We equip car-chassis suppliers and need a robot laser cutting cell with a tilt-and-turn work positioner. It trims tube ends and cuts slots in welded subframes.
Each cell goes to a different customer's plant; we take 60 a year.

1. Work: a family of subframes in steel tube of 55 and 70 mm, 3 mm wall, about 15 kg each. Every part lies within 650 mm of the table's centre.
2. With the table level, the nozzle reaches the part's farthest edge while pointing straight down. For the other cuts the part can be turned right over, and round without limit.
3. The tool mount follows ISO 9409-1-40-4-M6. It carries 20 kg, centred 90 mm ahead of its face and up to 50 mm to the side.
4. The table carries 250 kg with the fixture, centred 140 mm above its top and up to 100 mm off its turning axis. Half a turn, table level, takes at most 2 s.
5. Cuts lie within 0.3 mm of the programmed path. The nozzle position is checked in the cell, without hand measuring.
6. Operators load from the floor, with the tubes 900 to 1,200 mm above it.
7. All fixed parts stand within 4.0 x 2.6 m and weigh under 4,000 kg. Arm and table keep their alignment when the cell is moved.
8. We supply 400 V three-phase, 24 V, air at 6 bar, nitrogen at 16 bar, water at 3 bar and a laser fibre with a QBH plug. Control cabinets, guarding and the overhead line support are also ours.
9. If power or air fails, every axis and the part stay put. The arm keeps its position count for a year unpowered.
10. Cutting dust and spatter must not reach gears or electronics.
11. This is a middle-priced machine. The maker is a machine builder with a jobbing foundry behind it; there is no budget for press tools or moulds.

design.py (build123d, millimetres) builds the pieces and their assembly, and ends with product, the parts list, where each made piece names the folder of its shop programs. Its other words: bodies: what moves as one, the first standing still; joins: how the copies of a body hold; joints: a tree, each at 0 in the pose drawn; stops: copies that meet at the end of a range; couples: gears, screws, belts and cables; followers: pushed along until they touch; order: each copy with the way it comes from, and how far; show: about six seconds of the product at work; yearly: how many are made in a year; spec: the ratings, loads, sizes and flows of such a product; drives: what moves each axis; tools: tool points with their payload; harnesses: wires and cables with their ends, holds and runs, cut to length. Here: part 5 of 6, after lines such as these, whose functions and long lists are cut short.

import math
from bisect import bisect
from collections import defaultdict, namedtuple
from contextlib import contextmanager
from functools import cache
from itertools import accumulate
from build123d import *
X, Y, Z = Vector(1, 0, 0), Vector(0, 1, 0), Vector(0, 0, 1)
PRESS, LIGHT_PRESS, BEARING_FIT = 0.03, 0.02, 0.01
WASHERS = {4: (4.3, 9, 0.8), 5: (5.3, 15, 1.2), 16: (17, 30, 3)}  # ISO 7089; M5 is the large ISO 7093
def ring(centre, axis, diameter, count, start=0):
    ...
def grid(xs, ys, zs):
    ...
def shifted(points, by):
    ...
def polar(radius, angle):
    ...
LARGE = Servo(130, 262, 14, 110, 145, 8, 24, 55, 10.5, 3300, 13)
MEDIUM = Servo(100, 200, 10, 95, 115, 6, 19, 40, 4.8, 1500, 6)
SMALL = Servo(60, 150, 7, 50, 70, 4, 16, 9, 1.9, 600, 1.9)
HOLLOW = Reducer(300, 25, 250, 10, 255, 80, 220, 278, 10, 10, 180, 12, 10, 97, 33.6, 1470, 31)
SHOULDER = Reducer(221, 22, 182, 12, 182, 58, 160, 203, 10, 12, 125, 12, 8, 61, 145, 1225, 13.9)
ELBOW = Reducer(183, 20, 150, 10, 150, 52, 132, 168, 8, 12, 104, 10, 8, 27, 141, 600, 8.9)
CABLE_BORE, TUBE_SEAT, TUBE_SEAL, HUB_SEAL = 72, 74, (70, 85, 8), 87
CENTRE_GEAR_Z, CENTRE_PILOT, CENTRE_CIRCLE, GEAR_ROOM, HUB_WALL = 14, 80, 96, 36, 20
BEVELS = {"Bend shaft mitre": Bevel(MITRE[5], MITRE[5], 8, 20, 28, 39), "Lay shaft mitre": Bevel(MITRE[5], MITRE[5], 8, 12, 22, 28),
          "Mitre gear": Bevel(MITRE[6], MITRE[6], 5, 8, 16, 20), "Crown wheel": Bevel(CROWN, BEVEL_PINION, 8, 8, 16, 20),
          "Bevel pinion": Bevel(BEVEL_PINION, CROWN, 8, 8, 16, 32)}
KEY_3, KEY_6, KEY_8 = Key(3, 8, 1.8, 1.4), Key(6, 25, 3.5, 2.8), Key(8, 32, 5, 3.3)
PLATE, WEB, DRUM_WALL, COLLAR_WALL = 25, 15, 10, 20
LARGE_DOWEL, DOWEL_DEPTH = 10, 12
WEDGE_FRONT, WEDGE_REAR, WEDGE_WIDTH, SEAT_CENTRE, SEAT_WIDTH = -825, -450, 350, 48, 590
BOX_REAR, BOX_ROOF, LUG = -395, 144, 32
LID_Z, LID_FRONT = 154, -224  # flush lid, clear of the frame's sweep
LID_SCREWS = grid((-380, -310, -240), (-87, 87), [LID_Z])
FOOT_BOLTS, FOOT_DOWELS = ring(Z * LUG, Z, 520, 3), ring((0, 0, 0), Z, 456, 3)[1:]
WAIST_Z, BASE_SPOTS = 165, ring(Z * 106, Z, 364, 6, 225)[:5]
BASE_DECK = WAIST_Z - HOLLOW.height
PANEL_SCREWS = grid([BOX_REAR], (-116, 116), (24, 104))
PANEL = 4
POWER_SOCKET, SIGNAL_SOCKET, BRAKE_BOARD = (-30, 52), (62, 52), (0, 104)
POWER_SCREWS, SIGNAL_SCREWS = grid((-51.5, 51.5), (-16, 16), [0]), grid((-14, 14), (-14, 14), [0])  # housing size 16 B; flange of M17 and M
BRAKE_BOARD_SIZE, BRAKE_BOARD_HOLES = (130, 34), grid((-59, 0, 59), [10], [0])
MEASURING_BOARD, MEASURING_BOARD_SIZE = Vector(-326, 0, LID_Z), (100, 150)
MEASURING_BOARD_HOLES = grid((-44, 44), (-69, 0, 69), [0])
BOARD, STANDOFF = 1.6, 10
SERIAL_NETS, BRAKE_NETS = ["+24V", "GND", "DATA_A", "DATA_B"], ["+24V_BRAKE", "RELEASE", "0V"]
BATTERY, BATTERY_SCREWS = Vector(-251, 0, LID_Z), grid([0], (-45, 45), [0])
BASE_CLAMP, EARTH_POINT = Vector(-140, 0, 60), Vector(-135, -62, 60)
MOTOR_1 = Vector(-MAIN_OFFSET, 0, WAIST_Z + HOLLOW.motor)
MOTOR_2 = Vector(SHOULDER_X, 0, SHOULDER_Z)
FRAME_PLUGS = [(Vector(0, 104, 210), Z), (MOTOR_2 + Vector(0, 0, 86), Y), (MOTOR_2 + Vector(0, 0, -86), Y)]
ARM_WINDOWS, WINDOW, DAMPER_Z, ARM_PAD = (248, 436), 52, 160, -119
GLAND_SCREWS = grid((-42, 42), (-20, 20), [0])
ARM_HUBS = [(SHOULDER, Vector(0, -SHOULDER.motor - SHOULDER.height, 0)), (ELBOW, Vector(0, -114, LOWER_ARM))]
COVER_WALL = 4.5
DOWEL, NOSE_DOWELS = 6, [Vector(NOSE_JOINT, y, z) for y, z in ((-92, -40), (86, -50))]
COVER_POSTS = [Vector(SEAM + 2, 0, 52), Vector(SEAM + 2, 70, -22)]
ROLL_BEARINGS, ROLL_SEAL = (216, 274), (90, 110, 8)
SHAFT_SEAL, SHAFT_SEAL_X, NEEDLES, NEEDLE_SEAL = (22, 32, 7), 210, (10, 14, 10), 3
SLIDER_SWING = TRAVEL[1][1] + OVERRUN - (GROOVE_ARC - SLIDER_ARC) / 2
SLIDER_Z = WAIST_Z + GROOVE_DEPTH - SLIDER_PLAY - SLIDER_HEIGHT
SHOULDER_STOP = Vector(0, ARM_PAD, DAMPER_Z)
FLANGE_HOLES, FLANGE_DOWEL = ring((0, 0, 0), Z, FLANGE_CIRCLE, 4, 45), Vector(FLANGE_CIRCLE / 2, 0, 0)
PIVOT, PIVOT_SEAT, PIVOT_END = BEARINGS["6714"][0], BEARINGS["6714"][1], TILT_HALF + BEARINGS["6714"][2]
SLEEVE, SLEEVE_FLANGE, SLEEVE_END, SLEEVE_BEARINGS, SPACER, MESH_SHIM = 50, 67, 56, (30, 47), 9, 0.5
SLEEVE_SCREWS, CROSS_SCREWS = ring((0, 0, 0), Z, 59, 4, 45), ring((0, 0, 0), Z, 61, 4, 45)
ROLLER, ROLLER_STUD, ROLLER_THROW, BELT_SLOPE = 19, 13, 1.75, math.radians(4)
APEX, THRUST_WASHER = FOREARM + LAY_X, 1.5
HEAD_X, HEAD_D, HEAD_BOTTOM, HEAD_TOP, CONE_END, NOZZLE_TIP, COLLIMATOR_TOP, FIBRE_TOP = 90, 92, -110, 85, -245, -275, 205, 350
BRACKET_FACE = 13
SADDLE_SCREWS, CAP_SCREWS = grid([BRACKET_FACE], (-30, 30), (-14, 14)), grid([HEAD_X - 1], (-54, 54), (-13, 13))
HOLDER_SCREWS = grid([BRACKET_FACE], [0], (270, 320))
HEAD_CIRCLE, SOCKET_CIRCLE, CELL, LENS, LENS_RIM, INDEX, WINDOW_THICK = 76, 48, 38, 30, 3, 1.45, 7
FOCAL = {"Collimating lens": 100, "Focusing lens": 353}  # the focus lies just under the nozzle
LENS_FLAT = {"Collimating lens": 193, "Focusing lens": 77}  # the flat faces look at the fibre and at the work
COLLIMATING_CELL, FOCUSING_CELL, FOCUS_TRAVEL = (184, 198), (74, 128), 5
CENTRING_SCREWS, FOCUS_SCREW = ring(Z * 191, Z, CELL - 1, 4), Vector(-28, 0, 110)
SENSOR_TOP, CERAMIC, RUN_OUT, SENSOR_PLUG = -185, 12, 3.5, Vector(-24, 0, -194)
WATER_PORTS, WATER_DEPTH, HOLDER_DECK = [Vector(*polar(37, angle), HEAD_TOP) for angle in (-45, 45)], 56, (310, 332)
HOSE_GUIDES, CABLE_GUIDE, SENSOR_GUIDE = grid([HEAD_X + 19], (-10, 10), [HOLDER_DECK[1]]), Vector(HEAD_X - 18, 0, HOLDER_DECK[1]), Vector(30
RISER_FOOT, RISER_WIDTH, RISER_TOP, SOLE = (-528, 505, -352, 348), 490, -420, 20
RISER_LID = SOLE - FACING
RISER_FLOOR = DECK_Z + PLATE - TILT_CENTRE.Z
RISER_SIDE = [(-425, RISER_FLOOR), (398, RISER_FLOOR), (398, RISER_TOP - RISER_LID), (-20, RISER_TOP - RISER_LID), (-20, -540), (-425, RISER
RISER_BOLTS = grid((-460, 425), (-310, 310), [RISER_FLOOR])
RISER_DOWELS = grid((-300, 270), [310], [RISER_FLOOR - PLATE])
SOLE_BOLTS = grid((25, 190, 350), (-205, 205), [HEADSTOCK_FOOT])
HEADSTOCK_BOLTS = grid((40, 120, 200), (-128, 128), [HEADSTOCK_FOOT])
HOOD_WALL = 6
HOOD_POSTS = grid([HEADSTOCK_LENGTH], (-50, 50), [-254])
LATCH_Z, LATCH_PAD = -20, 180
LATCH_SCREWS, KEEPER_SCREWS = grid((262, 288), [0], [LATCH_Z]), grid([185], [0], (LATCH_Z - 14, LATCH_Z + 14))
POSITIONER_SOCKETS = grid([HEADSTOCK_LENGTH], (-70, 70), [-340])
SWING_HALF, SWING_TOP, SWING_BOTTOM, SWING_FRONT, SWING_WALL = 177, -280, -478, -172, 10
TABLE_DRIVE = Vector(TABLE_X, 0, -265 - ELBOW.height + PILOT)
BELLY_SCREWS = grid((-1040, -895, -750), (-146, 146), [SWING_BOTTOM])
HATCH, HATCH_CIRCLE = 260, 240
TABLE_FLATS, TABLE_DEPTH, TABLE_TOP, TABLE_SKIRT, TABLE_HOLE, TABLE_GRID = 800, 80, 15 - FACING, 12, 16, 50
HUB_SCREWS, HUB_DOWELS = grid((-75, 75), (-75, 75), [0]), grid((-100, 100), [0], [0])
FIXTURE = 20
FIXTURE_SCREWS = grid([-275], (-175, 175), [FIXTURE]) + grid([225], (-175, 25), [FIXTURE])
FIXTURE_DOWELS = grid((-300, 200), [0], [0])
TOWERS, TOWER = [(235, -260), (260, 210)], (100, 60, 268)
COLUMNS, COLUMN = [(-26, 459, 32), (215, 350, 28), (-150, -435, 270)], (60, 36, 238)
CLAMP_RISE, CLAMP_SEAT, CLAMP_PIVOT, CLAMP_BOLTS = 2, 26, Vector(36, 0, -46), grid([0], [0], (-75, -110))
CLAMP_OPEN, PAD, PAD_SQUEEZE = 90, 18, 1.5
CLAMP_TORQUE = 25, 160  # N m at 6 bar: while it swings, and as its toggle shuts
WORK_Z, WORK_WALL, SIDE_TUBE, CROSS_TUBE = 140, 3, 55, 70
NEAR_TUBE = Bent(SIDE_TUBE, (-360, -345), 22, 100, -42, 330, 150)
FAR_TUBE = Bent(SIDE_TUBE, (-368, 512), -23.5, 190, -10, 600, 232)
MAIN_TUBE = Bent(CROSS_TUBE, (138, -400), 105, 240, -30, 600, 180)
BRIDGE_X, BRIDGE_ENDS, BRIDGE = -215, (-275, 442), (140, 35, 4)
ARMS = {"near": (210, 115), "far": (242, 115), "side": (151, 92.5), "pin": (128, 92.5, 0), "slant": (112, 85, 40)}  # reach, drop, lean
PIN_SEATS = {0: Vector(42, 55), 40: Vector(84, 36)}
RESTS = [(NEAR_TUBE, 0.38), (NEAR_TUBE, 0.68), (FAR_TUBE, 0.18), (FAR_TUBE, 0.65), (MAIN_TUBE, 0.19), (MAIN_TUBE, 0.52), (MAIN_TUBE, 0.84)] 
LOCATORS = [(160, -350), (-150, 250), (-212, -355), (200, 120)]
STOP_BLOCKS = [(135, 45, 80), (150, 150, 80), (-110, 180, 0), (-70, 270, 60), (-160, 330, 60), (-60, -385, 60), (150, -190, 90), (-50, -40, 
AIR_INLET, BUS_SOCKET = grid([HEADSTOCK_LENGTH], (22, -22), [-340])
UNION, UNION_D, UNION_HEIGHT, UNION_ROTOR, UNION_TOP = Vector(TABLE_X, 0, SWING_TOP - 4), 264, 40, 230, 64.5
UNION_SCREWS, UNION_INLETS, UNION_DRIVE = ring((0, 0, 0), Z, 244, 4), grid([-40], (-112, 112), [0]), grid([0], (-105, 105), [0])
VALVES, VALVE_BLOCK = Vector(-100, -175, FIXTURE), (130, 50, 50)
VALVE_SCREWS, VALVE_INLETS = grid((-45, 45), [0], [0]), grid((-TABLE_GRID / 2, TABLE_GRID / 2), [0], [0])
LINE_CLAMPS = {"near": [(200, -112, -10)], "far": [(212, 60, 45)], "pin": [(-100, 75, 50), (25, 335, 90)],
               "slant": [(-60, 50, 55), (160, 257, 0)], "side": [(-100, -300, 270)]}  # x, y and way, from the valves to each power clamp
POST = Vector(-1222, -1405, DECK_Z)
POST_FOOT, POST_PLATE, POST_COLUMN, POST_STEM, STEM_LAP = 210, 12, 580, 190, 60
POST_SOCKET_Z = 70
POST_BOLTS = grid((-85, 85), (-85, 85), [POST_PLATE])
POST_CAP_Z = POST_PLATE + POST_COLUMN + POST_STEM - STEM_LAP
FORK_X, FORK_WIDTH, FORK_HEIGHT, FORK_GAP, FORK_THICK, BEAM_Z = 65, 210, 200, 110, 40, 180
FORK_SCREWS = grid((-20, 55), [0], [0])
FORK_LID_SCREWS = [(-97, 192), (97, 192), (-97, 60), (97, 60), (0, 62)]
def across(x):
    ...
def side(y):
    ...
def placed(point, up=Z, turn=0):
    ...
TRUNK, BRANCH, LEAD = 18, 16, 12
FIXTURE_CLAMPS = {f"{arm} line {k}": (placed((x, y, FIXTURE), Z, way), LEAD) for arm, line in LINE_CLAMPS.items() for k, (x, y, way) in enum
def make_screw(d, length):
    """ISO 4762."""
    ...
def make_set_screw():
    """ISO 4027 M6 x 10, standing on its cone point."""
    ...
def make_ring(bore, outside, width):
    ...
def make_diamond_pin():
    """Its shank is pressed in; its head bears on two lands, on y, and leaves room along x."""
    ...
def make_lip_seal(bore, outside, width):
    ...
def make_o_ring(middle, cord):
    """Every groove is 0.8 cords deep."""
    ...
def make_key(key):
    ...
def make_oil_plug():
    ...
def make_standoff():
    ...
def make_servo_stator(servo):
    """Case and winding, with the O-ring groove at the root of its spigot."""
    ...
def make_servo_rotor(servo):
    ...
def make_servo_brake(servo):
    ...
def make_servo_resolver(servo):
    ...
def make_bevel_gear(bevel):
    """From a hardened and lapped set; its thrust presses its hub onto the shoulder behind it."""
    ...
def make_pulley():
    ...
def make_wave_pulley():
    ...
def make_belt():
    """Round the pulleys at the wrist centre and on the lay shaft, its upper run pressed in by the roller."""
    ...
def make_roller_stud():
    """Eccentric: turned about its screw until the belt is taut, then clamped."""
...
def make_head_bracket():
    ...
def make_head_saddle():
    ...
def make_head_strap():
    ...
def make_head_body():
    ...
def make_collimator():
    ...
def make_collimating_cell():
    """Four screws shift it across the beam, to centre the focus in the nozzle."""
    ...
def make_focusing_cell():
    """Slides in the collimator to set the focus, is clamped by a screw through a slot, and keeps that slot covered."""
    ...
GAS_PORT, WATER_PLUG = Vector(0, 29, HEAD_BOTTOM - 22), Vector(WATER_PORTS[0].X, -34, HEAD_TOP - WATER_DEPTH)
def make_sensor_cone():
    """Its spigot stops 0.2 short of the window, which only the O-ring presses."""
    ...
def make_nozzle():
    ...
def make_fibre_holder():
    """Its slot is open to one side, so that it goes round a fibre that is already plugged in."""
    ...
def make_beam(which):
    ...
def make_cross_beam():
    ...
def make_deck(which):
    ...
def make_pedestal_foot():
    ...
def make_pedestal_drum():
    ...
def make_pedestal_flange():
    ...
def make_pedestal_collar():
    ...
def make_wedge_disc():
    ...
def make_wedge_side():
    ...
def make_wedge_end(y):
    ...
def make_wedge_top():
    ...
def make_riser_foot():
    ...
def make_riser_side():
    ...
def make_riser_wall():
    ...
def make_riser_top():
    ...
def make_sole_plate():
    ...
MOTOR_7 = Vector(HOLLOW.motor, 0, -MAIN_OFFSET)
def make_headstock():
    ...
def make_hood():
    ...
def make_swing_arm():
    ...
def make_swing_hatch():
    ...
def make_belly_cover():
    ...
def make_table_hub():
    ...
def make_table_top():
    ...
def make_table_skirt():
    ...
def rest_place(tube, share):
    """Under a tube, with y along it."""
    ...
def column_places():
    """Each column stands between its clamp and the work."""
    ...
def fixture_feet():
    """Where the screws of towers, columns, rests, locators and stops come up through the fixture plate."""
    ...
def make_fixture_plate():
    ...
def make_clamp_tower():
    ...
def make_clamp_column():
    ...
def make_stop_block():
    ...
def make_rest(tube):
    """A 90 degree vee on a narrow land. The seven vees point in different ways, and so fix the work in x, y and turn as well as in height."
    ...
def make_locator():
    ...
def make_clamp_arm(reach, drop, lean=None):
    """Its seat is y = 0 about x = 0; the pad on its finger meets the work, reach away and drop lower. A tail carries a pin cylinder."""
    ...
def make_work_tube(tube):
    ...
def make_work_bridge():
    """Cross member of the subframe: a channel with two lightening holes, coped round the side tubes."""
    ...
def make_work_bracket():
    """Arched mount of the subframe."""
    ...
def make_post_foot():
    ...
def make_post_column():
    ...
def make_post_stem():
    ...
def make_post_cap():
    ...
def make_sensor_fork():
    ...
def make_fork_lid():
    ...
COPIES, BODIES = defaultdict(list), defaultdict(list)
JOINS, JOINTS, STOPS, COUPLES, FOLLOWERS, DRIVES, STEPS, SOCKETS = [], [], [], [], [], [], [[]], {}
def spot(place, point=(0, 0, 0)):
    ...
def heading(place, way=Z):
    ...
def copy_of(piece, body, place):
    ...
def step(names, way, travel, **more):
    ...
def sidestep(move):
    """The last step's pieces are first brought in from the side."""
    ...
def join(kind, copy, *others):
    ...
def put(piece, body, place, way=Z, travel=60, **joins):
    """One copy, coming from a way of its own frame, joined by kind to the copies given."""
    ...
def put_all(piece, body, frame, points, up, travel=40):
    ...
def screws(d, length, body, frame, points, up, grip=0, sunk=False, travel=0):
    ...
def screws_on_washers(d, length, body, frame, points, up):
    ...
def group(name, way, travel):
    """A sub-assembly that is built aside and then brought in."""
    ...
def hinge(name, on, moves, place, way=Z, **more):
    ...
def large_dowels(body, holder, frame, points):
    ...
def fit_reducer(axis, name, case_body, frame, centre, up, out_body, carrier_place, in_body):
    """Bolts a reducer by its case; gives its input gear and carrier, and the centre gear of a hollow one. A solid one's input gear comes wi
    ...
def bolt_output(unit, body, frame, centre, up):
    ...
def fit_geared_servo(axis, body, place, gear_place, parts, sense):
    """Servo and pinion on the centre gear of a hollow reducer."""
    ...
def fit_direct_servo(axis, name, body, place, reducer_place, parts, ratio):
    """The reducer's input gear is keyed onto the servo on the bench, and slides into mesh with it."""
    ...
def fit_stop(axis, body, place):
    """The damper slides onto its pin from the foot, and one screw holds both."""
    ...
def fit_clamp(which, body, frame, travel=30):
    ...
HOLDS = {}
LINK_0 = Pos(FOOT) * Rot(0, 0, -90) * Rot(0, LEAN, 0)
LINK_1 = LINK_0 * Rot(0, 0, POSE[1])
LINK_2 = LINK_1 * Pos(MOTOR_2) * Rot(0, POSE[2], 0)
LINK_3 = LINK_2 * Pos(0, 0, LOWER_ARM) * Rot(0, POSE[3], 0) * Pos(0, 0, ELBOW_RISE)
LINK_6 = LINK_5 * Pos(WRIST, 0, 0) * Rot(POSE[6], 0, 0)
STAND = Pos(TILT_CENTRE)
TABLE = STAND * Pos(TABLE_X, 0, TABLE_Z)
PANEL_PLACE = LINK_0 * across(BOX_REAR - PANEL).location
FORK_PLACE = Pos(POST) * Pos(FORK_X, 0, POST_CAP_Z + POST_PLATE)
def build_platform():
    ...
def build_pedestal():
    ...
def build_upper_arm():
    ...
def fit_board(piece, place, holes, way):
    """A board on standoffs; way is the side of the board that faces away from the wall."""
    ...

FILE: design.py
def build_arm():
    frame = put("Frame", "frame", LINK_1)
    put("Tube seal", "frame", LINK_1 * placed(Z * (WAIST_Z + GEAR_ROOM + TUBE_SEAL[2]), -Z), press=frame)
    place, parts = fit_reducer(1, "Hollow reducer", "frame", LINK_1, Z * WAIST_Z, -Z, "cell", LINK_0 * placed(Z * BASE_DECK, -Z), "centre gear 1")
    with group("base", heading(LINK_0, -Z), 100):
        base = put("Base", "cell", LINK_0)
        slider = put("Stop slider", "stop slider", LINK_0 * Pos(0, 0, SLIDER_Z))
    hinge("stop slider", "cell", "stop slider", LINK_0 * Pos(0, 0, SLIDER_Z), range=[-SLIDER_SWING, SLIDER_SWING])
    STOPS.extend({"joint": "stop slider", "at": way * SLIDER_SWING, "between": [slider, base]} for way in (-1, 1))
    FOLLOWERS.append({"joint": "stop slider", "between": [slider, frame], "pushed": True})
    bolt_output(HOLLOW, "cell", LINK_0, Z * BASE_DECK, Z)
    put("Cable tube", "cell", LINK_0 * Pos(0, 0, BASE_DECK - HUB_WALL), -Z, 240, press=base)
    fit_geared_servo(1, "frame", LINK_1 * placed(MOTOR_1, Z, 270), place, parts, 1)
    place, parts = fit_reducer(2, "Shoulder reducer", "frame", LINK_1, MOTOR_2 - Y * SHOULDER.motor, -Y, "lower arm", LINK_2 * placed(ARM_HUBS[0][1], -Y), "rotor 2")
    fit_direct_servo(2, "Large servo", "frame", LINK_1 * placed(MOTOR_2, Y, 270), place, parts, SHOULDER.ratio)
    for point, up in FRAME_PLUGS:
        put_all("Oil plug", "frame", LINK_1, [point], up, 10)
    with group("lower arm", heading(LINK_2, -Y), 60):
        put("Lower arm", "lower arm", LINK_2)
        fit_stop(2, "lower arm", LINK_2 * placed(SHOULDER_STOP, Y))
        for name, z in zip(("lower gland", "upper gland"), ARM_WINDOWS):
            place = LINK_2 * placed((0, ARM_PAD, z), Y, 90)
            plate = put("Gland plate", "lower arm", place)
            screws(6, 10, "lower arm", place, GLAND_SCREWS, Z, 4)
            HOLDS[name] = {"by": put("Gland", "lower arm", place, snap=plate), "at": spot(place, Z * 5), "along": heading(place)}
    bolt_output(SHOULDER, "lower arm", LINK_2, ARM_HUBS[0][1], Y)
    with group("upper arm", heading(LINK_2, Y), 60):
        build_upper_arm()
    bolt_output(ELBOW, "lower arm", LINK_2, ARM_HUBS[1][1], Y)
    put("Earth screw", "cell", LINK_0 * placed(EARTH_POINT - Z, -Z), travel=12)
    with group("connector plate", heading(LINK_0, -X), 60):
        put("Connector plate", "cell", PANEL_PLACE)
        for piece, centre, holes in (("Power socket", POWER_SOCKET, POWER_SCREWS), ("Signal socket", SIGNAL_SOCKET, SIGNAL_SCREWS)):
            place = PANEL_PLACE * placed(centre, -Z)
            put(piece, "cell", place)
            screws(4, 10, "cell", place, holes, Z, 5)
        fit_board("Brake board", BRAKE_PLACE, BRAKE_BOARD_HOLES, -Z)
    screws(6, 12, "cell", LINK_0, PANEL_SCREWS, -X, PANEL)
    for which, body, link in (("base", "cell", LINK_0), ("frame", "frame", LINK_1), ("elbow", "upper arm", LINK_3)):
        fit_clamp(which, body, link)
    with group("base lid", heading(LINK_0), 60):
        put("Base lid", "cell", LINK_0 * Pos(0, 0, LID_Z))
        fit_board("Measuring board", MEASURING_PLACE, MEASURING_BOARD_HOLES, Z)
        put("Battery", "cell", LINK_0 * placed(BATTERY, -Z))
        screws(3, 6, "cell", LINK_0, shifted(BATTERY_SCREWS, BATTERY), -Z, 2)
    screws(4, 12, "cell", LINK_0, LID_SCREWS, Z, PANEL, sunk=True)
    put("Rear cover", "upper arm", LINK_3, -X, 220)
    screws(6, 16, "upper arm", LINK_3, COVER_POSTS, -X, POST_LENGTH + COVER_WALL - 1)


MEASURING_PLACE = LINK_0 * placed(MEASURING_BOARD - Z * STANDOFF, -Z)
BRAKE_PLACE = PANEL_PLACE * Pos(*BRAKE_BOARD, PANEL + STANDOFF + BOARD) * Rot(0, 180, 0)


def build_laser_head():
    optic = LINK_6 * Pos(HEAD_X, 0, 0)
    put("Head bracket", "tool", LINK_6, X)
    screws(6, 12, "tool", LINK_6, [(0, p.X, p.Y) for p in FLANGE_HOLES], X, 4)
    put("Head saddle", "tool", LINK_6, X)
    screws(6, 40, "tool", LINK_6, SADDLE_SCREWS, X, 28)
    with group("laser head", heading(LINK_6, X), 80):
        body = put("Head body", "tool", optic)
        put("Window", "tool", optic * Pos(0, 0, HEAD_BOTTOM + 5), -Z)
        with group("sensor cone", heading(optic, -Z), 60):
            put("Sensor cone", "tool", optic)
            put("Window O-ring", "tool", optic * Pos(0, 0, HEAD_BOTTOM + 4.4), travel=10)
        screws(4, 12, "tool", optic, ring(Z * HEAD_BOTTOM, Z, HEAD_CIRCLE, 4, 45), -Z, 5)
        step([copy_of("Height sensor", "tool", optic), copy_of("Ceramic", "tool", optic)], heading(optic, -Z), 30)
        put("Nozzle", "tool", optic, -Z)
        put("Gas fitting", "tool", optic * placed(GAS_PORT, Y))
        put("Water plug", "tool", optic * placed(WATER_PLUG, Y), -Z, press=body)
        with group("collimator", heading(optic), 40):
            put("Collimator", "tool", optic)
            for name, way in (("Focusing", -Z), ("Collimating", Z)):
                with group(f"{name.lower()} cell", heading(optic, way), 70):
                    cell = put(f"{name} cell", "tool", optic)
                    put(f"{name} lens", "tool", optic * placed(Z * LENS_FLAT[f"{name} lens"], -way), glue=cell)  # elastic silicone bead
            screws_on_washers(4, 14, "tool", optic, [FOCUS_SCREW], -X)
            for point in CENTRING_SCREWS:
                put("Centring screw", "tool", optic * placed(point, Vector(point.X, point.Y).normalized()) * Pos(0, 0, 10), travel=12)
            put("Cell O-ring", "tool", optic * Pos(0, 0, COLLIMATING_CELL[1] + 0.8), travel=20)
        screws(4, 12, "tool", optic, ring(Z * HEAD_TOP, Z, HEAD_CIRCLE, 4), Z, 5)
        put_all("Water fitting", "tool", optic, WATER_PORTS, Z)
        put("Fibre socket", "tool", optic * Pos(0, 0, COLLIMATOR_TOP))
        screws(4, 12, "tool", optic, ring(Z * COLLIMATOR_TOP, Z, SOCKET_CIRCLE, 4, 45), Z, 5)
    put("Head strap", "tool", LINK_6, X, clamp=body)
    screws(6, 40, "tool", LINK_6, CAP_SCREWS, X, 32)
    put("Fibre holder", "tool", LINK_6, Y)
    screws(6, 25, "tool", LINK_6, HOLDER_SCREWS, -X, BRACKET_FACE + 3)


def fit_rotary_union():
    place = STAND * Pos(UNION)
    step([copy_of("Union stator", "swing", place), copy_of("Union rotor", "table", place)], Z, 60)
    screws(6, 30, "swing", place, UNION_SCREWS, Z, 20, travel=80)


def build_positioner():
    large_dowels("cell", "Front deck-1", STAND, RISER_DOWELS)
    with group("riser", Z, 100):
        foot = put("Riser foot", "cell", STAND * Pos(0, 0, RISER_FLOOR - PLATE))
        sides = [put("Riser side", "cell", STAND * side(y).location, Y, weld=foot) for y in (RISER_WIDTH / 2, WEB - RISER_WIDTH / 2)]
        walls = [put("Riser wall", "cell", STAND * across(x).location, Y, 500, weld=[foot] + sides) for x in (RISER_SIDE[3][0], RISER_SIDE[2][0] - WEB)]
        put("Riser top", "cell", STAND * Pos(0, 0, RISER_TOP - RISER_LID), weld=sides + walls)
    screws_on_washers(16, 45, "cell", STAND, RISER_BOLTS, Z)
    with group("headstock", Z, 60):
        headstock = put("Headstock", "cell", STAND)
        put("Sole plate", "cell", STAND * Pos(0, 0, RISER_TOP), -Z)
        screws(12, 40, "cell", STAND, HEADSTOCK_BOLTS, -Z, SOLE, sunk=True)
    screws(12, 40, "cell", STAND, SOLE_BOLTS, Z, sunk=True)
    put("Tube seal", "cell", STAND * placed(X * (GEAR_ROOM + TUBE_SEAL[2]), -X), press=headstock)
    hub = X * -HOLLOW.height
    place, parts = fit_reducer(7, "Hollow reducer", "cell", STAND, Vector(), -X, "swing", STAND * placed(hub, -X, 90), "centre gear 7")
    fit_geared_servo(7, "cell", STAND * placed(MOTOR_7, X, 90), place, parts, -1)
    with group("swing arm", -X, 120):
        swing = put("Swing arm", "swing", STAND)
        top = STAND * Pos(TABLE_DRIVE + Z * ELBOW.height)
        place, parts = fit_reducer(8, "Elbow reducer", "swing", STAND, TABLE_DRIVE, Z, "table", top, "rotor 8")
        fit_direct_servo(8, "Medium servo", "swing", STAND * placed(TABLE_DRIVE - Z * ELBOW.motor, -Z), place, parts, -ELBOW.ratio)
    bolt_output(HOLLOW, "swing", STAND, hub, X)
    put("Cable tube", "swing", STAND * placed(hub - X * HUB_WALL, X), -Z, 260, press=swing)
    put("Air coupling", "cell", STAND * placed(AIR_INLET, X))
    put("Sensor socket", "cell", STAND * placed(BUS_SOCKET, X))
    for piece, socket in zip(("Round socket", "Coded socket"), POSITIONER_SOCKETS):
        put(piece, "cell", STAND * placed(socket, X))
        screws(4, 12, "cell", STAND * placed(socket, X), SIGNAL_SCREWS, Z, 5)
    fit_rotary_union()
    fit_clamp("headstock", "cell", STAND)
    fit_clamp("swing", "swing", STAND, 200)
    put("Swing hatch", "swing", STAND * placed(X * SWING_FRONT, -X))
    screws(6, 12, "swing", STAND, ring(X * SWING_FRONT, X, HATCH_CIRCLE, 4, 45), -X, 3)
    put("Belly cover", "swing", STAND, -Z, 100)
    screws(6, 16, "swing", STAND, BELLY_SCREWS, -Z, 7)
    put_all("Hood post", "cell", STAND, HOOD_POSTS, X)
    put("Hood", "cell", STAND, X, 280)
    screws(6, 16, "cell", STAND, HOOD_POSTS, X, HOOD_POST_LENGTH + HOOD_WALL - 1)
    for way in (-1, 1):
        for piece, holes in (("Keeper", KEEPER_SCREWS), ("Latch", LATCH_SCREWS)):
            put(piece, "cell", STAND * Plane((0, way * LATCH_PAD, LATCH_Z), X, Y * way).location)
            screws(5, 16, "cell", STAND, holes, Y * way, LATCH_PAD + 8)
    with group("table hub", Z, 80):
        hub = put("Table hub", "table", top)
        screws(6, 10, "table", TABLE, UNION_DRIVE, -Z, TABLE_TOP + 20)
        large_dowels("table", hub, TABLE * Pos(0, 0, -TABLE_TOP), HUB_DOWELS)
    bolt_output(ELBOW, "table", top, Vector(), -Z)
    with group("table", Z, 100):
        table = put("Table top", "table", TABLE * Pos(0, 0, -TABLE_TOP))
        for k in range(8):
            put("Table skirt", "table", TABLE * Rot(0, 0, 45 * k) * placed((TABLE_FLATS / 2 - TABLE_SKIRT, 0, -(TABLE_DEPTH + TABLE_TOP) / 2), X), weld=table)
        large_dowels("table", table, TABLE, FIXTURE_DOWELS)
    screws(10, 30, "table", TABLE, HUB_SCREWS, Z, sunk=True)


def fit_power_clamp(arm, place):
    """Its toggle locks past centre, so that it holds if the air fails."""
    body, lever_seat, (reach, drop, *leans) = f"{arm} clamp", place * Pos(CLAMP_SEAT, 0, 0), ARMS[arm]
    unit = [copy_of("Power clamp", "table", place), copy_of("Clamp lever", body, place)]
    step(unit, heading(place, X), 30)
    screws(8, 30, "table", place, CLAMP_BOLTS, X, 18)
    with group(f"{arm} arm", Z, 60):
        put(f"{arm.title()} clamp arm", body, lever_seat * side(PLATE / 2).location)
        put("Clamp pad", body, lever_seat * placed((-reach, 0, PAD - PAD_SQUEEZE - drop), -Z), travel=15)
    screws(8, 40, body, lever_seat, grid((-12, 12), [0], [28]), Z)
    for lean in leans:
        put("Pin cylinder", body, lever_seat * Pos(PIN_SEATS[lean].X, 0, PIN_SEATS[lean].Y) * Rot(0, -lean, 0))
    hinge(body, "table", body, place * Pos(CLAMP_PIVOT), Y, range=[0, CLAMP_OPEN], holds_by=unit)
    DRIVES.append({"joint": body, "by": unit, "rated": CLAMP_TORQUE[0], "peak": CLAMP_TORQUE[1], "speed": 150})
    STOPS.extend({"joint": body, "at": angle, "between": unit} for angle in (0, CLAMP_OPEN))


def build_fixture():
    plate = TABLE * Pos(0, 0, FIXTURE)
    with group("fixture", Z, 60):
        put("Fixture plate", "table", TABLE)
        stands = [("Clamp tower", Pos(p)) for p in TOWERS] + [("Locator", Pos(p)) for p in LOCATORS]
        stands += [("Main rest" if tube is MAIN_TUBE else "Side rest", rest_place(tube, share)) for tube, share in RESTS]
        stands += [("Clamp column", place) for place in column_places()] + [("Stop block", Pos(x, y) * Rot(0, 0, angle)) for x, y, angle in STOP_BLOCKS]
        step([copy_of(piece, "table", plate * place) for piece, place in stands], Z, 30)
        screws(8, 35, "table", TABLE, fixture_feet(), -Z, sunk=True)
        put("Valve terminal", "table", TABLE * Pos(VALVES))
        screws(5, 60, "table", TABLE * Pos(VALVES), VALVE_SCREWS, Z, VALVE_BLOCK[2])
        for which in FIXTURE_CLAMPS:
            fit_clamp(which, "table", TABLE)
    screws(10, 30, "table", TABLE, FIXTURE_SCREWS, Z, sunk=True)
    work = [copy_of(f"Work {name}", "table", TABLE) for name in ("tube near", "tube far", "tube main", "bridge")]
    step(work + [copy_of("Work bracket", "table", TABLE * Pos(0, -10, FIXTURE + 25) * across(BRIDGE_X).location)], Z, 320)
    for tube, rest, numbers in zip(work, ("Side", "Side", "Main"), ((1, 2), (3, 4), (1, 2, 3))):
        join("rests", tube, *(f"{rest} rest-{n}" for n in numbers))
    for tower, arm in zip(TOWERS, ("near", "far")):
        fit_power_clamp(arm, plate * Pos(tower) * Pos(TOWER[0] / 2, 0, TOWER[2] + CLAMP_RISE))
    for (x, y, angle), arm in zip(COLUMNS, ("pin", "slant", "side")):
        fit_power_clamp(arm, plate * Pos(x, y, COLUMN[2] + CLAMP_RISE) * Rot(0, 0, angle) * Pos(-CLAMP_SEAT, 0, 0))


def build_post():
    standing = Pos(POST) * Rot(0, -90, 0)
    with group("post", Z, 60):
        foot = put("Post foot", "cell", Pos(POST))
        column = put("Post column", "cell", standing * Pos(POST_PLATE + POST_COLUMN / 2, 0, 0), X, weld=foot)
        stem = put("Post stem", "cell", standing * Pos(POST_CAP_Z - POST_STEM / 2, 0, 0.5), X, 80, weld=column)  # 1 mm of play; laid against one wall
        put("Post cap", "cell", Pos(POST + Z * POST_CAP_Z), weld=stem)
    screws(10, 30, "cell", Pos(POST), POST_BOLTS, Z, sunk=True)
    put("Sensor fork", "cell", FORK_PLACE)
    screws(6, 25, "cell", FORK_PLACE, FORK_SCREWS, -Z, POST_PLATE)
    for way in (-1, 1):
        put("Beam head", "cell", FORK_PLACE * placed((way * FORK_GAP / 2, 0, BEAM_Z), X * -way), travel=20)
    put("Sensor socket", "cell", placed(POST + Vector(0, 25, POST_SOCKET_Z), Y))
    lid = FORK_PLACE * side(FORK_THICK / 2 + 3).location
    put("Fork lid", "cell", lid, -Z)
    screws(4, 10, "cell", lid, FORK_LID_SCREWS, -Z)


build_platform()
build_pedestal()
build_positioner()
build_fixture()
build_post()
with group("arm", heading(LINK_0), 100):
    build_arm()
for bolt in FOOT_BOLTS:
    screws(16, 55, "cell", LINK_0, [bolt], Z)
    sidestep(heading(LINK_0, bolt))
build_laser_head()

# ================================================================ wiring
# The controller and the laser stand in cabinets of their own; stop buttons there cut the drives and drop the brakes.
#   400 V three-phase, one drive a motor: axes 1, 2 and 7 take 7 A, axes 3 and 8 take 3.5 A, axes 4 to 6 take 1.5 A.
#       Axes 1 to 6: power socket of the base, Arm harness. Axes 7 and 8: the headstock's two round sockets, Tilt and Table harness.
#       Every motor has an earth core, and the base its own earth screw. All rails are fused in the controller.
#       Phases are 600 V wire, have plugs of their own or a hybrid plug's screened half, and run outside the castings in closed sleeves.
#   24 V 2.4 A for the brakes: signal socket of the base, Signal harness, brake board, Arm harness; axes 7 and 8 by their own harnesses.
#   24 V 0.2 A and RS-485 for the measuring board: signal socket of the base, Signal harness; 7.2 V back-up by the Battery harness.
#   Resolvers 1 to 6: a screened cable each in the Arm harness, to the measuring board; 7 and 8 go with their motors' wires
#       to the controller, which counts their turns on a battery of its own.
#   24 V 0.4 A, IO-Link and air at 6 bar for the fixture: M12 socket and coupling of the headstock, Table harness, rotary union,
#       Valve harnesses, valve terminal; from there two hoses and a cable for the open and shut switches to each power clamp.
#   24 V 50 mA for the head's height sensor, and its output: Height harness, which goes on overhead with the fibre and the water hoses.
#   24 V 50 mA for the post's light barrier, and its output: M12 socket, Post harness.
WINDINGS = {LARGE: ("1.5 mm2", 7), MEDIUM: ("0.75 mm2", 3.5), SMALL: ("0.5 mm2", 1.5)}
AXIS_SERVOS = {1: LARGE, 2: LARGE, 3: MEDIUM, 4: SMALL, 5: SMALL, 6: SMALL, 7: LARGE, 8: MEDIUM}
BUS_NETS = ["+24V", "+24V_VALVES", "GND", "IO_LINK"]
CORE_COLOURS = ("white", "brown", "green", "yellow", "grey", "pink")


def resolver_nets(axis):
    return ["EXC", "GND", f"SIN{axis}", "REF", f"COS{axis}", "REF"]


def led(frame, *points):
    return [spot(frame, p) for p in points]


def end(on, by, frame, at, out, **more):
    return {"on": on, "by": by, "at": spot(frame, at), "out": heading(frame, out), **more}


def breakout(frame, at, along):
    return {"at": spot(frame, at), "along": heading(frame, along)}


def sleeved(*via, colour="grey", cover="sleeve"):
    return {"via": list(via), "cover": f"{colour} {cover}"}


def signal_plug(axis):
    """The plug of a motor's brake and resolver, and its first pin for them."""
    return (f"m{axis}", 5) if AXIS_SERVOS[axis] is LARGE else (f"s{axis}", 1)


def motor_wires(axis, power, first, brake, brake_pin):
    """Three phases and earth, and the brake's pair."""
    (size, amps), (plug, pin) = WINDINGS[AXIS_SERVOS[axis]], signal_plug(axis)
    phases = [(f"U{axis}", "black"), (f"V{axis}", "brown"), (f"W{axis}", "grey"), ("PE", "green-yellow")]
    wires = [[net, f"{power}.{first + k}", f"m{axis}.{k + 1}", f"{size} PTFE flex 600 V {colour}", amps * (net != "PE")] for k, (net, colour) in enumerate(phases)]
    return wires + [[net, f"{brake}.{brake_pin + k}", f"{plug}.{pin + k}", f"AWG24 PTFE flex 600 V {colour}", 0.6]
                    for k, (net, colour) in enumerate(((f"BRAKE{axis}", "red"), ("0V", "blue")))]


def resolver_cable(axis, source, first):
    plug, pin = signal_plug(axis)
    cores = [[net, str(first + k), str(pin + 2 + k), colour, 0.05] for k, (net, colour) in enumerate(zip(resolver_nets(axis), CORE_COLOURS))]
    return {"kind": "6x0.14 screened robot cable", "d": 5, "from": source, "to": plug, "cores": cores}


def sensor_cable(source, target, nets, amps=0.05):
    cores = [[net, str(k), str(k), colour, amps] for k, (net, colour) in enumerate(zip(nets, ("brown", "white", "blue", "black")), 1)]
    return {"kind": "4x0.25 screened robot cable", "d": 4.8, "from": source, "to": target, "cores": cores}


def hose(source, target, d):
    return {"kind": f"PU hose {d}x{d - 2}", "d": d, "from": source, "to": target}


def arm_harness():
    axes, rows = range(1, 7), {axis: 21 * (3.5 - axis) for axis in range(1, 7)}
    ends = {"power": end("Connector plate-1", "heavy-duty", LINK_0, (BOX_REAR - PANEL + 14, *POWER_SOCKET), X, drawn="Power socket-1", amps=16, mm2=2.5),
            "brakes": {"board": "Brake board-1", "ref": "J2"},
            "earth": end("Earth screw-1", "ring M5", LINK_0, EARTH_POINT, -X, row=heading(LINK_0, -Z))}
    for axis in axes:
        ends |= SOCKETS[axis] | {f"r{axis}": {"board": "Measuring board-1", "ref": f"J{axis}", "keyed": "by numbered sleeves"}}
    holds = {name: HOLDS[name] for name in ("base", "frame", "lower gland", "upper gland", "elbow")}
    holds |= {"foot": breakout(LINK_0, (-200, 0, 46), X), "wrist": breakout(LINK_3, (-66, -25, -68), Z)}
    runs = [["power", 195, "foot"], ["brakes", 190, *led(LINK_0, (-320, 0, 66)), "foot"],
            ["earth", 205, *led(LINK_0, (-185, -62, 48), (-230, -58, 42), (-255, -28, 42), (-235, -4, 44)), "foot"],
            *([f"r{axis}", 200, *led(LINK_0, (-295, 0.7 * y, 60)), "foot"] for axis, y in rows.items()),
            # Over axis 1 the cables lie loose and greased in a spiral, which opens and closes; they are clamped untwisted with the axis at zero.
            ["foot", 61, "base", 1050, *led(LINK_0, (-95, -18, 38), (-50, -95, 28), (40, -140, 26), (130, -80, 26), (145, 20, 26), (110, 110, 26), (50, 110, 26),
                                         (22, 52, 40), (12, 14, 90), (8, 6, 160)), *led(LINK_1, (4, 18, 250), (4, 16, 320)), "frame"],
            sleeved("frame", 340, *led(LINK_1, (-4, 7, 432), (-42, -12, 445), (-64, -48, 405), (-85, -78, 368), (-122, -83, 362)), "m1", colour="black"),
            sleeved("frame", 220, *led(LINK_1, (10, 30, 440), (50, 90, 452)), "m2", colour="black"),
            sleeved("frame", 720, *led(LINK_1, (-40, 18, 520), (-30, 28, 668), (80, 12, 730), (158, -52, 697)), "lower gland",
                    275, *led(LINK_2, (0, -175, 290), (0, -175, 394)), "upper gland",
                    555, *led(LINK_2, (-15, -58, 446), (-105, -35, 525), (-170, -32, 625), (-172, -30, 705)), *led(LINK_3, (-110, -27, -150)), "elbow", 35, "wrist"),
            ["wrist", 215, *led(LINK_3, (-85, 0, -35), (-95, 40, -60), (-68, 70, -100)), "m3"], ["wrist", 230, *led(LINK_3, (-88, 0, -35), (-100, 40, -70), (-72, 70, -120)), "s3"],
            ["wrist", 160, *led(LINK_3, (-82, 5, -42), (-72, 40, -35)), "m4"], ["wrist", 150, *led(LINK_3, (-82, 5, -36), (-72, 36, -25)), "s4"],
            ["wrist", 100, "m5"], ["wrist", 110, "s5"], ["wrist", 55, "m6"], ["wrist", 73, "s6"]]
    return {"name": "Arm", "after": "@connector plate", "ends": ends, "holds": holds, "runs": runs,
            "wires": [wire for axis in axes for wire in motor_wires(axis, "power", 4 * axis - 3, "brakes", 2 * axis - 1)]
            + [["PE", "power.25", "earth.1", "2.5 mm2 flex green-yellow"]],
            "cables": [resolver_cable(axis, f"r{axis}", 1) for axis in axes]}


def signal_harness():
    ends = {"socket": end("Connector plate-1", "M17 8", LINK_0, (BOX_REAR - PANEL + 16, *SIGNAL_SOCKET), X, drawn="Signal socket-1"),
            "serial": {"board": "Measuring board-1", "ref": "J7"}, "release": {"board": "Brake board-1", "ref": "J1"}}
    wires = [[net, f"socket.{k}", f"serial.{k}", f"AWG24 {colour}", 0.2] for k, (net, colour) in enumerate(zip(SERIAL_NETS, ("red", "black", "green", "yellow")), 1)]
    wires += [[net, f"socket.{k + 4}", f"release.{k}", f"AWG22 {colour}", 2.4] for k, (net, colour) in enumerate(zip(BRAKE_NETS, ("red", "orange", "blue")), 1)]
    return {"name": "Signal", "after": "@connector plate", "ends": ends, "holds": {}, "wires": wires,
            "runs": [{"via": ["socket", 210, *led(LINK_0, (-320, 90, 50), (-335, 70, 90)), "serial"], "cover": "twisted"}, ["socket", 85, *led(LINK_0, (-350, 50, 70)), "release"]]}


def battery_harness():
    ends = {"pack": end("Battery-1", "lead", LINK_0, BATTERY + Vector(0, -36, -14), -Y), "board": {"board": "Measuring board-1", "ref": "J8"}}
    return {"name": "Battery", "after": "Battery-1", "ends": ends, "holds": {}, "runs": [["pack", 110, *led(LINK_0, (-262, -66, 120), (-292, -68, 108)), "board"]],
            "wires": [["VBAT", "pack.1", "board.1", "AWG24 red", 0.1], ["GND", "pack.2", "board.2", "AWG24 black", 0.1]]}


def motor_socket(axis, piece):
    return end("Headstock-1", "M23 12", STAND, POSITIONER_SOCKETS[axis - 7] - X * 16, -X, drawn=f"{piece}-1", keyed="by its coding")


def tilt_harness():
    run = sleeved("socket", 460, *led(STAND, (170, -85, -320), (150, -105, -220), (150, -90, -100), (185, -25, -62)), "m7", colour="black", cover="braid")
    return {"name": "Tilt", "after": "Coded socket-1", "ends": {"socket": motor_socket(7, "Round socket"), **SOCKETS[7]}, "holds": {}, "runs": [run],
            "wires": motor_wires(7, "socket", 1, "socket", 5), "cables": [resolver_cable(7, "socket", 7)]}


def table_harness():
    ends = {"socket": motor_socket(8, "Coded socket"), **SOCKETS[8], "air": end("Air coupling-1", "fitting", STAND, AIR_INLET - X * 16, -X),
            "bus": end("Headstock-1", "M12 4", STAND, BUS_SOCKET - X * 8, -X, drawn="Sensor socket-1", fitted_in_place=True),
            "union": end("Union stator-1", "fitting", STAND, UNION + UNION_INLETS[0], -Z), "rings": end("Union stator-1", "M8 4", STAND, UNION + UNION_INLETS[1], -Z)}
    runs = [sleeved("socket", 315, *led(STAND, (160, 90, -320), (108, 104, -200)), "headstock", colour="black", cover="braid"),
            ["air", 335, *led(STAND, (150, 45, -325), (108, 98, -200)), "headstock"], ["bus", 365, *led(STAND, (150, 10, -330), (108, 92, -210)), "headstock"],
            sleeved("headstock", 1330, *led(STAND, (112, 90, -40), (115, 35, -5), (60, 0, 0), (-95, 0, 0), (-142, 0, -60), (-145, 0, -180), (-190, 0, -300), (-320, 0, -345)),
                    "swing", colour="black", cover="braid"),
            ["swing", 220, *led(STAND, (-850, 8, -360), (-890, 11, -430)), "m8"], ["swing", 225, *led(STAND, (-850, -8, -360), (-890, -10, -430)), "s8"],
            *(["swing", length, *led(STAND, (-850, way * 30, -355), (-910, way * 95, -385), (-980, way * 112, -360)), name]
              for name, way, length in (("union", -1, 345), ("rings", 1, 315)))]
    return {"name": "Table", "after": "Union stator-1", "ends": ends, "holds": {hold: HOLDS[hold] for hold in ("headstock", "swing")}, "runs": runs,
            "wires": motor_wires(8, "socket", 1, "socket", 5), "cables": [resolver_cable(8, "socket", 7), hose("air", "union", 8), sensor_cable("bus", "rings", BUS_NETS, 0.4)]}


def valve_harnesses():
    """From the rotary union up through the table to the valve terminal."""
    air, bus = (Vector(polar(1, angle)) for angle in (235, 280))
    outlet, inlets = STAND * Pos(UNION + Z * 52), shifted(VALVE_INLETS, VALVES)
    return [{"name": "Valve air", "after": "Valve terminal-1", "holds": {}, "runs": [["union", 145, "valves"]], "cables": [hose("union", "valves", 8)],
             "ends": {"union": end("Union rotor-1", "fitting", outlet, air * UNION_ROTOR / 2, air, after="@fixture"),
                      "valves": end("Valve terminal-1", "fitting", TABLE, inlets[0], -Z)}},
            {"name": "Valve bus", "after": "@fixture", "holds": {}, "runs": [["rings", 285, *led(TABLE, (15, -225, -52), (-45, -225, -62), (-72, -185, -45)), "valves"]],
             "cables": [sensor_cable("rings", "valves", BUS_NETS, 0.4)],
             "ends": {"rings": end("Union rotor-1", "M8 4", outlet, bus * UNION_ROTOR / 2, bus), "valves": end("Valve terminal-1", "lead", TABLE, inlets[1], -Z)}}]


def clamp_harness(arm, station, out, way, first, last, between=()):
    """Two hoses and a cable from a station of the valve terminal to one side of a power clamp; first and last are their free lengths."""
    number, station = list(LINE_CLAMPS).index(arm) + 1, VALVES + station
    clamp, place, holds = f"Power clamp-{number}", COPIES["Power clamp"][number - 1], [name for name in FIXTURE_CLAMPS if name.startswith(arm)]
    ends = {"valve": end("Valve terminal-1", "fitting", TABLE, station + Z * 16, out, row=Z, pitch=10),
            "input": end("Valve terminal-1", "M8 4", TABLE, station + Z * 34, out, keyed="by numbered sleeves"),
            "cylinder": end(clamp, "fitting", place, (27, 30 * way, -170), Y * way, row=Z, pitch=10, after=clamp),
            "switches": end(clamp, "M8 4", place, (27, 30 * way, -145), Y * way, after=clamp)}
    runs = [[name, length, holds[0]] for name, length in zip(("valve", "input"), first)] + [[holds[-1], length, name] for name, length in zip(("cylinder", "switches"), last)]
    return {"name": f"{arm.title()} clamp", "after": "Valve terminal-1", "ends": ends, "holds": {name: HOLDS[name] for name in holds},
            "runs": runs + [[holds[0], *between, holds[-1]]] * bool(between),
            "cables": [hose("valve", "cylinder", 6), hose("valve", "cylinder", 6), sensor_cable("input", "switches", ["+24V", "OPEN", "GND", "SHUT"])]}


def post_harness():
    ends = {"socket": end("Post column-1", "M12 4", Pos(POST), (0, 17, POST_SOCKET_Z), -Y, drawn="Sensor socket-2", fitted_in_place=True)}
    runs = [sleeved("socket", 735, *led(Pos(POST), (0, -5, 110), (0, 0, POST_CAP_Z)), "fork", colour="black", cover="braid")]
    for k, (name, way, length) in enumerate((("sender", -1, 160), ("receiver", 1, 290)), 1):
        ends[name] = end(f"Beam head-{k}", "lead", FORK_PLACE, (way * (FORK_GAP / 2 + 14), 0, BEAM_Z), X * way)
        runs.append(["fork", length, *led(FORK_PLACE, *[(-45, 4, 40), (45, 4, 40)] * (way > 0), (way * 76, 4, 70), (way * 82, 2, 165)), name])
    wires = [[net, f"socket.{pin}", f"{head}.{k}", f"AWG26 {colour}", 0.05]
             for head in ("sender", "receiver") for k, (net, pin, colour) in enumerate((("+24V", 1, "brown"), ("GND", 3, "blue")), 1)]
    return {"name": "Post", "after": "Sensor socket-2", "ends": ends, "holds": {"fork": breakout(FORK_PLACE, (-FORK_X - 4, 2, 36), Z)}, "runs": runs,
            "wires": wires + [["BEAM", "socket.4", "receiver.3", "AWG26 black", 0.05]]}


def process_fibre():
    ends = {"head": end("Fibre socket-1", "lead", LINK_6, (HEAD_X, 0, FIBRE_TOP), Z),
            "laser": {"by": "open", "body": "tool", "at": spot(LINK_6, (304, 0, 768)), "out": heading(LINK_6, Vector(-0.6, 0, -0.8))}}
    return {"name": "Process fibre", "ends": ends, "holds": {}, "runs": [["head", 495, *led(LINK_6, (99, 0, 429), (147, 0, 555), (218, 0, 658)), "laser"]],
            "cables": [{"kind": "grey fibre", "d": 7, "from": "head", "to": "laser"}]}


def overhead(guide):
    """A line's hold in the fibre holder, and its end above it, where it joins the fibre's dress pack."""
    return ({"by": "Fibre holder-1", "at": spot(LINK_6, guide - Z * 11), "along": heading(LINK_6)},
            {"by": "open", "body": "tool", "at": spot(LINK_6, guide + Z * 25), "out": heading(LINK_6, -Z)})


def water_hose(name, k):
    hold, away = overhead(HOSE_GUIDES[k])
    return {"name": name, "ends": {"head": end(f"Water fitting-{k + 1}", "fitting", LINK_6, WATER_PORTS[k] + (HEAD_X, 0, 18), Z), "chiller": away},
            "holds": {"holder": hold}, "runs": [["head", 235, "holder", 36, "chiller"]], "cables": [hose("head", "chiller", 6)]}


def height_harness():
    hold, away = overhead(CABLE_GUIDE)
    return {"name": "Height", "ends": {"sensor": end("Height sensor-1", "M8 4", LINK_6, SENSOR_PLUG + X * HEAD_X, -X, exit=heading(LINK_6)), "controller": away},
            "holds": {"saddle": {"by": "Head saddle-1", "at": spot(LINK_6, X * SENSOR_GUIDE.X), "along": heading(LINK_6)}, "holder": hold},
            "runs": [["sensor", 200, *led(LINK_6, (34, 0, -110), (SENSOR_GUIDE.X, 0, -45)), "saddle", 335, *led(LINK_6, (36, 0, 110), (54, 0, 215), (67, 0, 275)), "holder", 36, "controller"]],
            "cables": [sensor_cable("sensor", "controller", ["+24V", "TOUCH", "GND", "GAP"])]}


HARNESSES = [arm_harness(), signal_harness(), battery_harness(), post_harness(), tilt_harness(), table_harness(), *valve_harnesses(),
             process_fibre(), height_harness(), water_hose("Water feed", 0), water_hose("Water return", 1),
             clamp_harness("near", (65, -12, 0), X, 1, (260, 235), (215, 215)), clamp_harness("far", (65, 12, 0), X, -1, (360, 340), (220, 220)),
             clamp_harness("pin", (-50, 25, 0), Y, -1, (245, 215), (135, 135), [305, *led(TABLE, (-30, 165, 28), (10, 265, 28))]),
             clamp_harness("slant", (-25, 25, 0), Y, -1, (225, 195), (140, 165), [350, *led(TABLE, (10, 160, 28), (45, 240, 28), (100, 258, 28))]),
             clamp_harness("side", (0, -25, 0), -Y, 1, (105, 80), (180, 195))]


def copies(name, piece):
    return [place * piece for place in COPIES[name]]


if __name__ == "__main__":
    assembly = Compound(children=[
        *copies("Front beam", make_beam("front")),  # Front beam
        *copies("Rear beam", make_beam("rear")),  # Rear beam
        *copies("Left beam", make_beam("left")),  # Left beam
        *copies("Right beam", make_beam("right")),  # Right beam
        *copies("Middle beam", make_beam("middle")),  # Middle beam
        *copies("Cross beam", make_cross_beam()),  # Cross beam
        *copies("Left deck", make_deck("left")),  # Left deck
        *copies("Front deck", make_deck("front")),  # Front deck
        *copies("Rear deck", make_deck("rear")),  # Rear deck
        *copies("Pedestal beam", make_beam("pedestal")),  # Pedestal beam
        *copies("Pedestal foot", make_pedestal_foot()),  # Pedestal foot
        *copies("Pedestal drum", make_pedestal_drum()),  # Pedestal drum
        *copies("Pedestal flange", make_pedestal_flange()),  # Pedestal flange
        *copies("Pedestal collar", make_pedestal_collar()),  # Pedestal collar
        *copies("Wedge disc", make_wedge_disc()),  # Wedge disc
        *copies("Post foot", make_post_foot()),  # Post foot
        *copies("Post cap", make_post_cap()),  # Post cap
        *copies("Wedge side", make_wedge_side()),  # Wedge side
        *copies("Wedge front", make_wedge_end(WEDGE_FRONT)),  # Wedge front
        *copies("Wedge back", make_wedge_end(WEDGE_REAR - WEB)),  # Wedge back
        *copies("Riser foot", make_riser_foot()),  # Riser foot
        *copies("Wedge top", make_wedge_top()),  # Wedge top
        *copies("Fixture plate", make_fixture_plate()),  # Fixture plate
        *copies("Side clamp arm", make_clamp_arm(*ARMS["side"])),  # Side clamp arm
        *copies("Riser side", make_riser_side()),  # Riser side
        *copies("Riser wall", make_riser_wall()),  # Riser wall
        *copies("Riser top", make_riser_top()),  # Riser top
        *copies("Pin clamp arm", make_clamp_arm(*ARMS["pin"])),  # Pin clamp arm
        *copies("Slant clamp arm", make_clamp_arm(*ARMS["slant"])),  # Slant clamp arm
        *copies("Sole plate", make_sole_plate()),  # Sole plate
        *copies("Swing hatch", make_swing_hatch()),  # Swing hatch
        *copies("Table top", make_table_top()),  # Table top
        *copies("Table skirt", make_table_skirt()),  # Table skirt
        *copies("Table hub", make_table_hub()),  # Table hub
        *copies("Near clamp arm", make_clamp_arm(*ARMS["near"])),  # Near clamp arm
        *copies("Far clamp arm", make_clamp_arm(*ARMS["far"])),  # Far clamp arm
        *copies("Post column", make_post_column()),  # Post column
        *copies("Post stem", make_post_stem()),  # Post stem
        *copies("Connector plate", make_connector_plate()),  # Connector plate
        *copies("Base lid", make_base_lid()),  # Base lid
        *copies("Gland plate", make_gland_plate()),  # Gland plate
        *copies("Fork cover", make_fork_cover()),  # Fork cover
        *copies("Bearing spacer", make_bearing_spacer()),  # Bearing spacer
        *copies("Grease shield", make_grease_shield()),  # Grease shield
        *copies("Base", make_base()),  # Base
        *copies("Frame", make_frame()),  # Frame
        *copies("Lower arm", make_lower_arm()),  # Lower arm
        *copies("Forearm", make_forearm()),  # Forearm
        *copies("Wrist fork", make_wrist_fork()),  # Wrist fork
        *copies("Tilt housing", make_tilt_housing()),  # Tilt housing
        *copies("Headstock", make_headstock()),  # Headstock
        *copies("Swing arm", make_swing_arm()),  # Swing arm
        *copies("Elbow housing", make_elbow_housing()),  # Elbow housing
        *copies("Roll housing", make_roll_housing()),  # Roll housing
        *copies("Rear cover", make_rear_cover()),  # Rear cover
        *copies("Hood", make_hood()),  # Hood
        *copies("Belly cover", make_belly_cover()),  # Belly cover
        *copies("Motor cap", make_motor_cap()),  # Motor cap
        *copies("Head bracket", make_head_bracket()),  # Head bracket
        *copies("Head saddle", make_head_saddle()),  # Head saddle
        *copies("Head strap", make_head_strap()),  # Head strap
        *copies("Collimator", make_collimator()),  # Collimator
        *copies("Collimating cell", make_collimating_cell()),  # Collimating cell
        *copies("Focusing cell", make_focusing_cell()),  # Focusing cell
        *copies("Fibre holder", make_fibre_holder()),  # Fibre holder
        *copies("Stop block", make_stop_block()),  # Stop block
        *copies("Side rest", make_rest(SIDE_TUBE)),  # Side rest
        *copies("Main rest", make_rest(CROSS_TUBE)),  # Main rest
        *copies("Sensor cone", make_sensor_cone()),  # Sensor cone
        *copies("Head body", make_head_body()),  # Head body
        *copies("Clamp tower", make_clamp_tower()),  # Clamp tower
        *copies("Clamp column", make_clamp_column()),  # Clamp column
        *copies("Sensor fork", make_sensor_fork()),  # Sensor fork
        *copies("Fork lid", make_fork_lid()),  # Fork lid
        *copies("Nozzle", make_nozzle()),  # Nozzle
        *copies("Locator", make_locator()),  # Locator
        *copies("Cable tube", make_cable_tube()),  # Cable tube
        *copies("Roll cap", make_roll_cap()),  # Roll cap
        *copies("Roll hub", make_roll_hub()),  # Roll hub
        *copies("Lay sleeve", make_lay_sleeve()),  # Lay sleeve
        *copies("Cross sleeve", make_cross_sleeve()),  # Cross sleeve
        *copies("Wave hub", make_wave_hub()),  # Wave hub
        *copies("Stop pin", make_stop_pin()),  # Stop pin
        *copies("Stop slider", make_stop_slider()),  # Stop slider
        *copies("Centre gear", make_centre_gear()),  # Centre gear
        *copies("Main pinion", make_main_pinion()),  # Main pinion
        *copies("Roll pinion", make_wrist_pinion(4)),  # Roll pinion
        *copies("Bend pinion", make_wrist_pinion(5)),  # Bend pinion
        *copies("Turn pinion", make_wrist_pinion(6)),  # Turn pinion
        *copies("Roll gear", make_roll_gear()),  # Roll gear
        *copies("Bend wheel", make_shaft_wheel(5)),  # Bend wheel
        *copies("Turn wheel", make_shaft_wheel(6)),  # Turn wheel
        *copies("Turn shaft", make_turn_shaft()),  # Turn shaft
        *copies("Bend shaft", make_bend_shaft()),  # Bend shaft
        *copies("Trunnion", make_trunnion()),  # Trunnion
        *copies("Wave post", make_wave_post()),  # Wave post
        *copies("Lay shaft", make_pulley_shaft(BEVELS["Lay shaft mitre"])),  # Lay shaft
        *copies("Cross shaft", make_pulley_shaft(BEVELS["Mitre gear"])),  # Cross shaft
        *copies("Tool flange", make_tool_flange()),  # Tool flange
        *copies("Measuring board", make_measuring_board()),  # Measuring board
        *copies("Brake board", make_brake_board()),  # Brake board
        *copies("Bend shaft mitre", make_bevel_gear(BEVELS["Bend shaft mitre"])),  # Bend shaft mitre
        *copies("Lay shaft mitre", make_bevel_gear(BEVELS["Lay shaft mitre"])),  # Lay shaft mitre
        *copies("Mitre gear", make_bevel_gear(BEVELS["Mitre gear"])),  # Mitre gear
        *copies("Crown wheel", make_bevel_gear(BEVELS["Crown wheel"])),  # Crown wheel
        *copies("Bevel pinion", make_bevel_gear(BEVELS["Bevel pinion"])),  # Bevel pinion
        *copies("Pulley", make_pulley()),  # Pulley
        *copies("Wave pulley", make_wave_pulley()),  # Wave pulley
        *copies("Belt", make_belt()),  # Belt
        *copies("Roller stud", make_roller_stud()),  # Roller stud
        *copies("Roller", make_ring(ROLLER_STUD + 0.1, ROLLER, 10)),  # Roller
        *copies("Needle bearing", make_ring(10.04, 14 + PRESS, 10)),  # Needle bearing
        *copies("Needle seal", make_ring(NEEDLES[0], NEEDLES[1] + 0.1, NEEDLE_SEAL)),  # Needle seal
        *copies("Thrust washer", make_ring(10.1, 18, THRUST_WASHER)),  # Thrust washer
        *copies("Circlip", make_circlip()),  # Circlip
        *copies("Key 3x8", make_key(KEY_3)),  # Key 3x8
        *copies("Dowel", make_ring(0, DOWEL + BEARING_FIT, 16)),  # Dowel
        *copies("Diamond pin", make_diamond_pin()),  # Diamond pin
        *copies("Large dowel", make_ring(0, LARGE_DOWEL + BEARING_FIT, 2 * DOWEL_DEPTH)),  # Large dowel
        *copies("Washer M4", make_ring(*WASHERS[4])),  # Washer M4
        *copies("Washer M16", make_ring(*WASHERS[16])),  # Washer M16
        *copies("Washer M5", make_ring(*WASHERS[5])),  # Washer M5
        *copies("Set screw", make_set_screw()),  # Set screw
        *copies("Roll shim", make_ring(80.1, 89, 1)),  # Roll shim
        *copies("Pivot shim", make_ring(80.5, PIVOT_SEAT - 0.1, 1)),  # Pivot shim
        *copies("Spacer ring", make_ring(40.1, 44, 2)),  # Spacer ring
        *copies("Mitre shim", make_ring(20.1, 24, 1)),  # Mitre shim
        *copies("Lay shim", make_mesh_shim(SLEEVE + 0.2, SLEEVE_SCREWS)),  # Lay shim
        *copies("Cross shim", make_mesh_shim(53, CROSS_SCREWS)),  # Cross shim
        *copies("Tube seal", make_lip_seal(*TUBE_SEAL)),  # Tube seal
        *copies("Roll seal", make_lip_seal(*ROLL_SEAL)),  # Roll seal
        *copies("Shaft seal", make_lip_seal(*SHAFT_SEAL)),  # Shaft seal
        *copies("Oil plug", make_oil_plug()),  # Oil plug
        *copies("Damper", make_damper()),  # Damper
        *copies("Gland", make_gland()),  # Gland
        *copies("Trunk clamp", make_cable_clamp(TRUNK)),  # Trunk clamp
        *copies("Branch clamp", make_cable_clamp(BRANCH)),  # Branch clamp
        *copies("Lead clamp", make_cable_clamp(LEAD)),  # Lead clamp
        *copies("Earth screw", make_screw(5, 10)),  # Earth screw
        *copies("Standoff", make_standoff()),  # Standoff
        *copies("Power socket", make_power_socket()),  # Power socket
        *copies("Round socket", make_round_socket(23)),  # Round socket
        *copies("Coded socket", make_round_socket(23, 80)),  # Coded socket
        *copies("Signal socket", make_round_socket(17)),  # Signal socket
        *copies("Battery", make_battery()),  # Battery
        *copies("Collimating lens", make_lens(FOCAL["Collimating lens"])),  # Collimating lens
        *copies("Focusing lens", make_lens(FOCAL["Focusing lens"])),  # Focusing lens
        *copies("Cell O-ring", make_o_ring(34, 2)),  # Cell O-ring
        *copies("Height sensor", make_height_sensor()),  # Height sensor
        *copies("Ceramic", make_ceramic()),  # Ceramic
        *copies("Water fitting", make_fitting(6, 6)),  # Water fitting
        *copies("Centring screw", make_centring_screw()),  # Centring screw
        *copies("Water plug", make_ring(0, 5 + PRESS, 5)),  # Water plug
        *copies("Window", make_ring(0, CELL - 0.1, WINDOW_THICK)),  # Window
        *copies("Window O-ring", make_o_ring(30.5, 1.5)),  # Window O-ring
        *copies("Hub O-ring", make_o_ring(HUB_SEAL, 2)),  # Hub O-ring
        *copies("Fibre socket", make_fibre_socket()),  # Fibre socket
        *copies("Gas fitting", make_fitting(8, 8)),  # Gas fitting
        *copies("Latch", make_latch()),  # Latch
        *copies("Keeper", make_keeper()),  # Keeper
        *copies("Power clamp", make_power_clamp()),  # Power clamp
        *copies("Clamp lever", make_clamp_lever()),  # Clamp lever
        *copies("Clamp pad", make_clamp_pad()),  # Clamp pad
        *copies("Pin cylinder", make_pin_cylinder()),  # Pin cylinder
        *copies("Union stator", make_union_stator()),  # Union stator
        *copies("Union rotor", make_union_rotor()),  # Union rotor
        *copies("Valve terminal", make_valve_terminal()),  # Valve terminal
        *copies("Air coupling", make_barrel(12, 16)),  # Air coupling
        *copies("Beam head", make_barrel(8, 14)),  # Beam head
        *copies("Sensor socket", make_barrel(12, 8)),  # Sensor socket
        *copies("Work tube near", make_work_tube(NEAR_TUBE)),  # Work tube near
        *copies("Work tube far", make_work_tube(FAR_TUBE)),  # Work tube far
        *copies("Work tube main", make_work_tube(MAIN_TUBE)),  # Work tube main
        *copies("Work bridge", make_work_bridge()),  # Work bridge
        *copies("Work bracket", make_work_bracket()),  # Work bracket
        *copies("Cover post", make_cover_post(POST_LENGTH)),  # Cover post
        *copies("Hood post", make_cover_post(HOOD_POST_LENGTH)),  # Hood post
        *copies("Large servo stator", make_servo_stator(LARGE)),  # Large servo stator
        *copies("Large servo rotor", make_servo_rotor(LARGE)),  # Large servo rotor
        *copies("Large servo brake", make_servo_brake(LARGE)),  # Large servo brake
        *copies("Large servo resolver", make_servo_resolver(LARGE)),  # Large servo resolver
        *copies("Large servo O-ring", make_o_ring(LARGE.spigot - 1.2, 1.5)),  # Large servo O-ring
        *copies("Medium servo stator", make_servo_stator(MEDIUM)),  # Medium servo stator
        *copies("Medium servo rotor", make_servo_rotor(MEDIUM)),  # Medium servo rotor
        *copies("Medium servo brake", make_servo_brake(MEDIUM)),  # Medium servo brake
        *copies("Medium servo resolver", make_servo_resolver(MEDIUM)),  # Medium servo resolver
        *copies("Medium servo O-ring", make_o_ring(MEDIUM.spigot - 1.2, 1.5)),  # Medium servo O-ring
        *copies("Small servo stator", make_servo_stator(SMALL)),  # Small servo stator
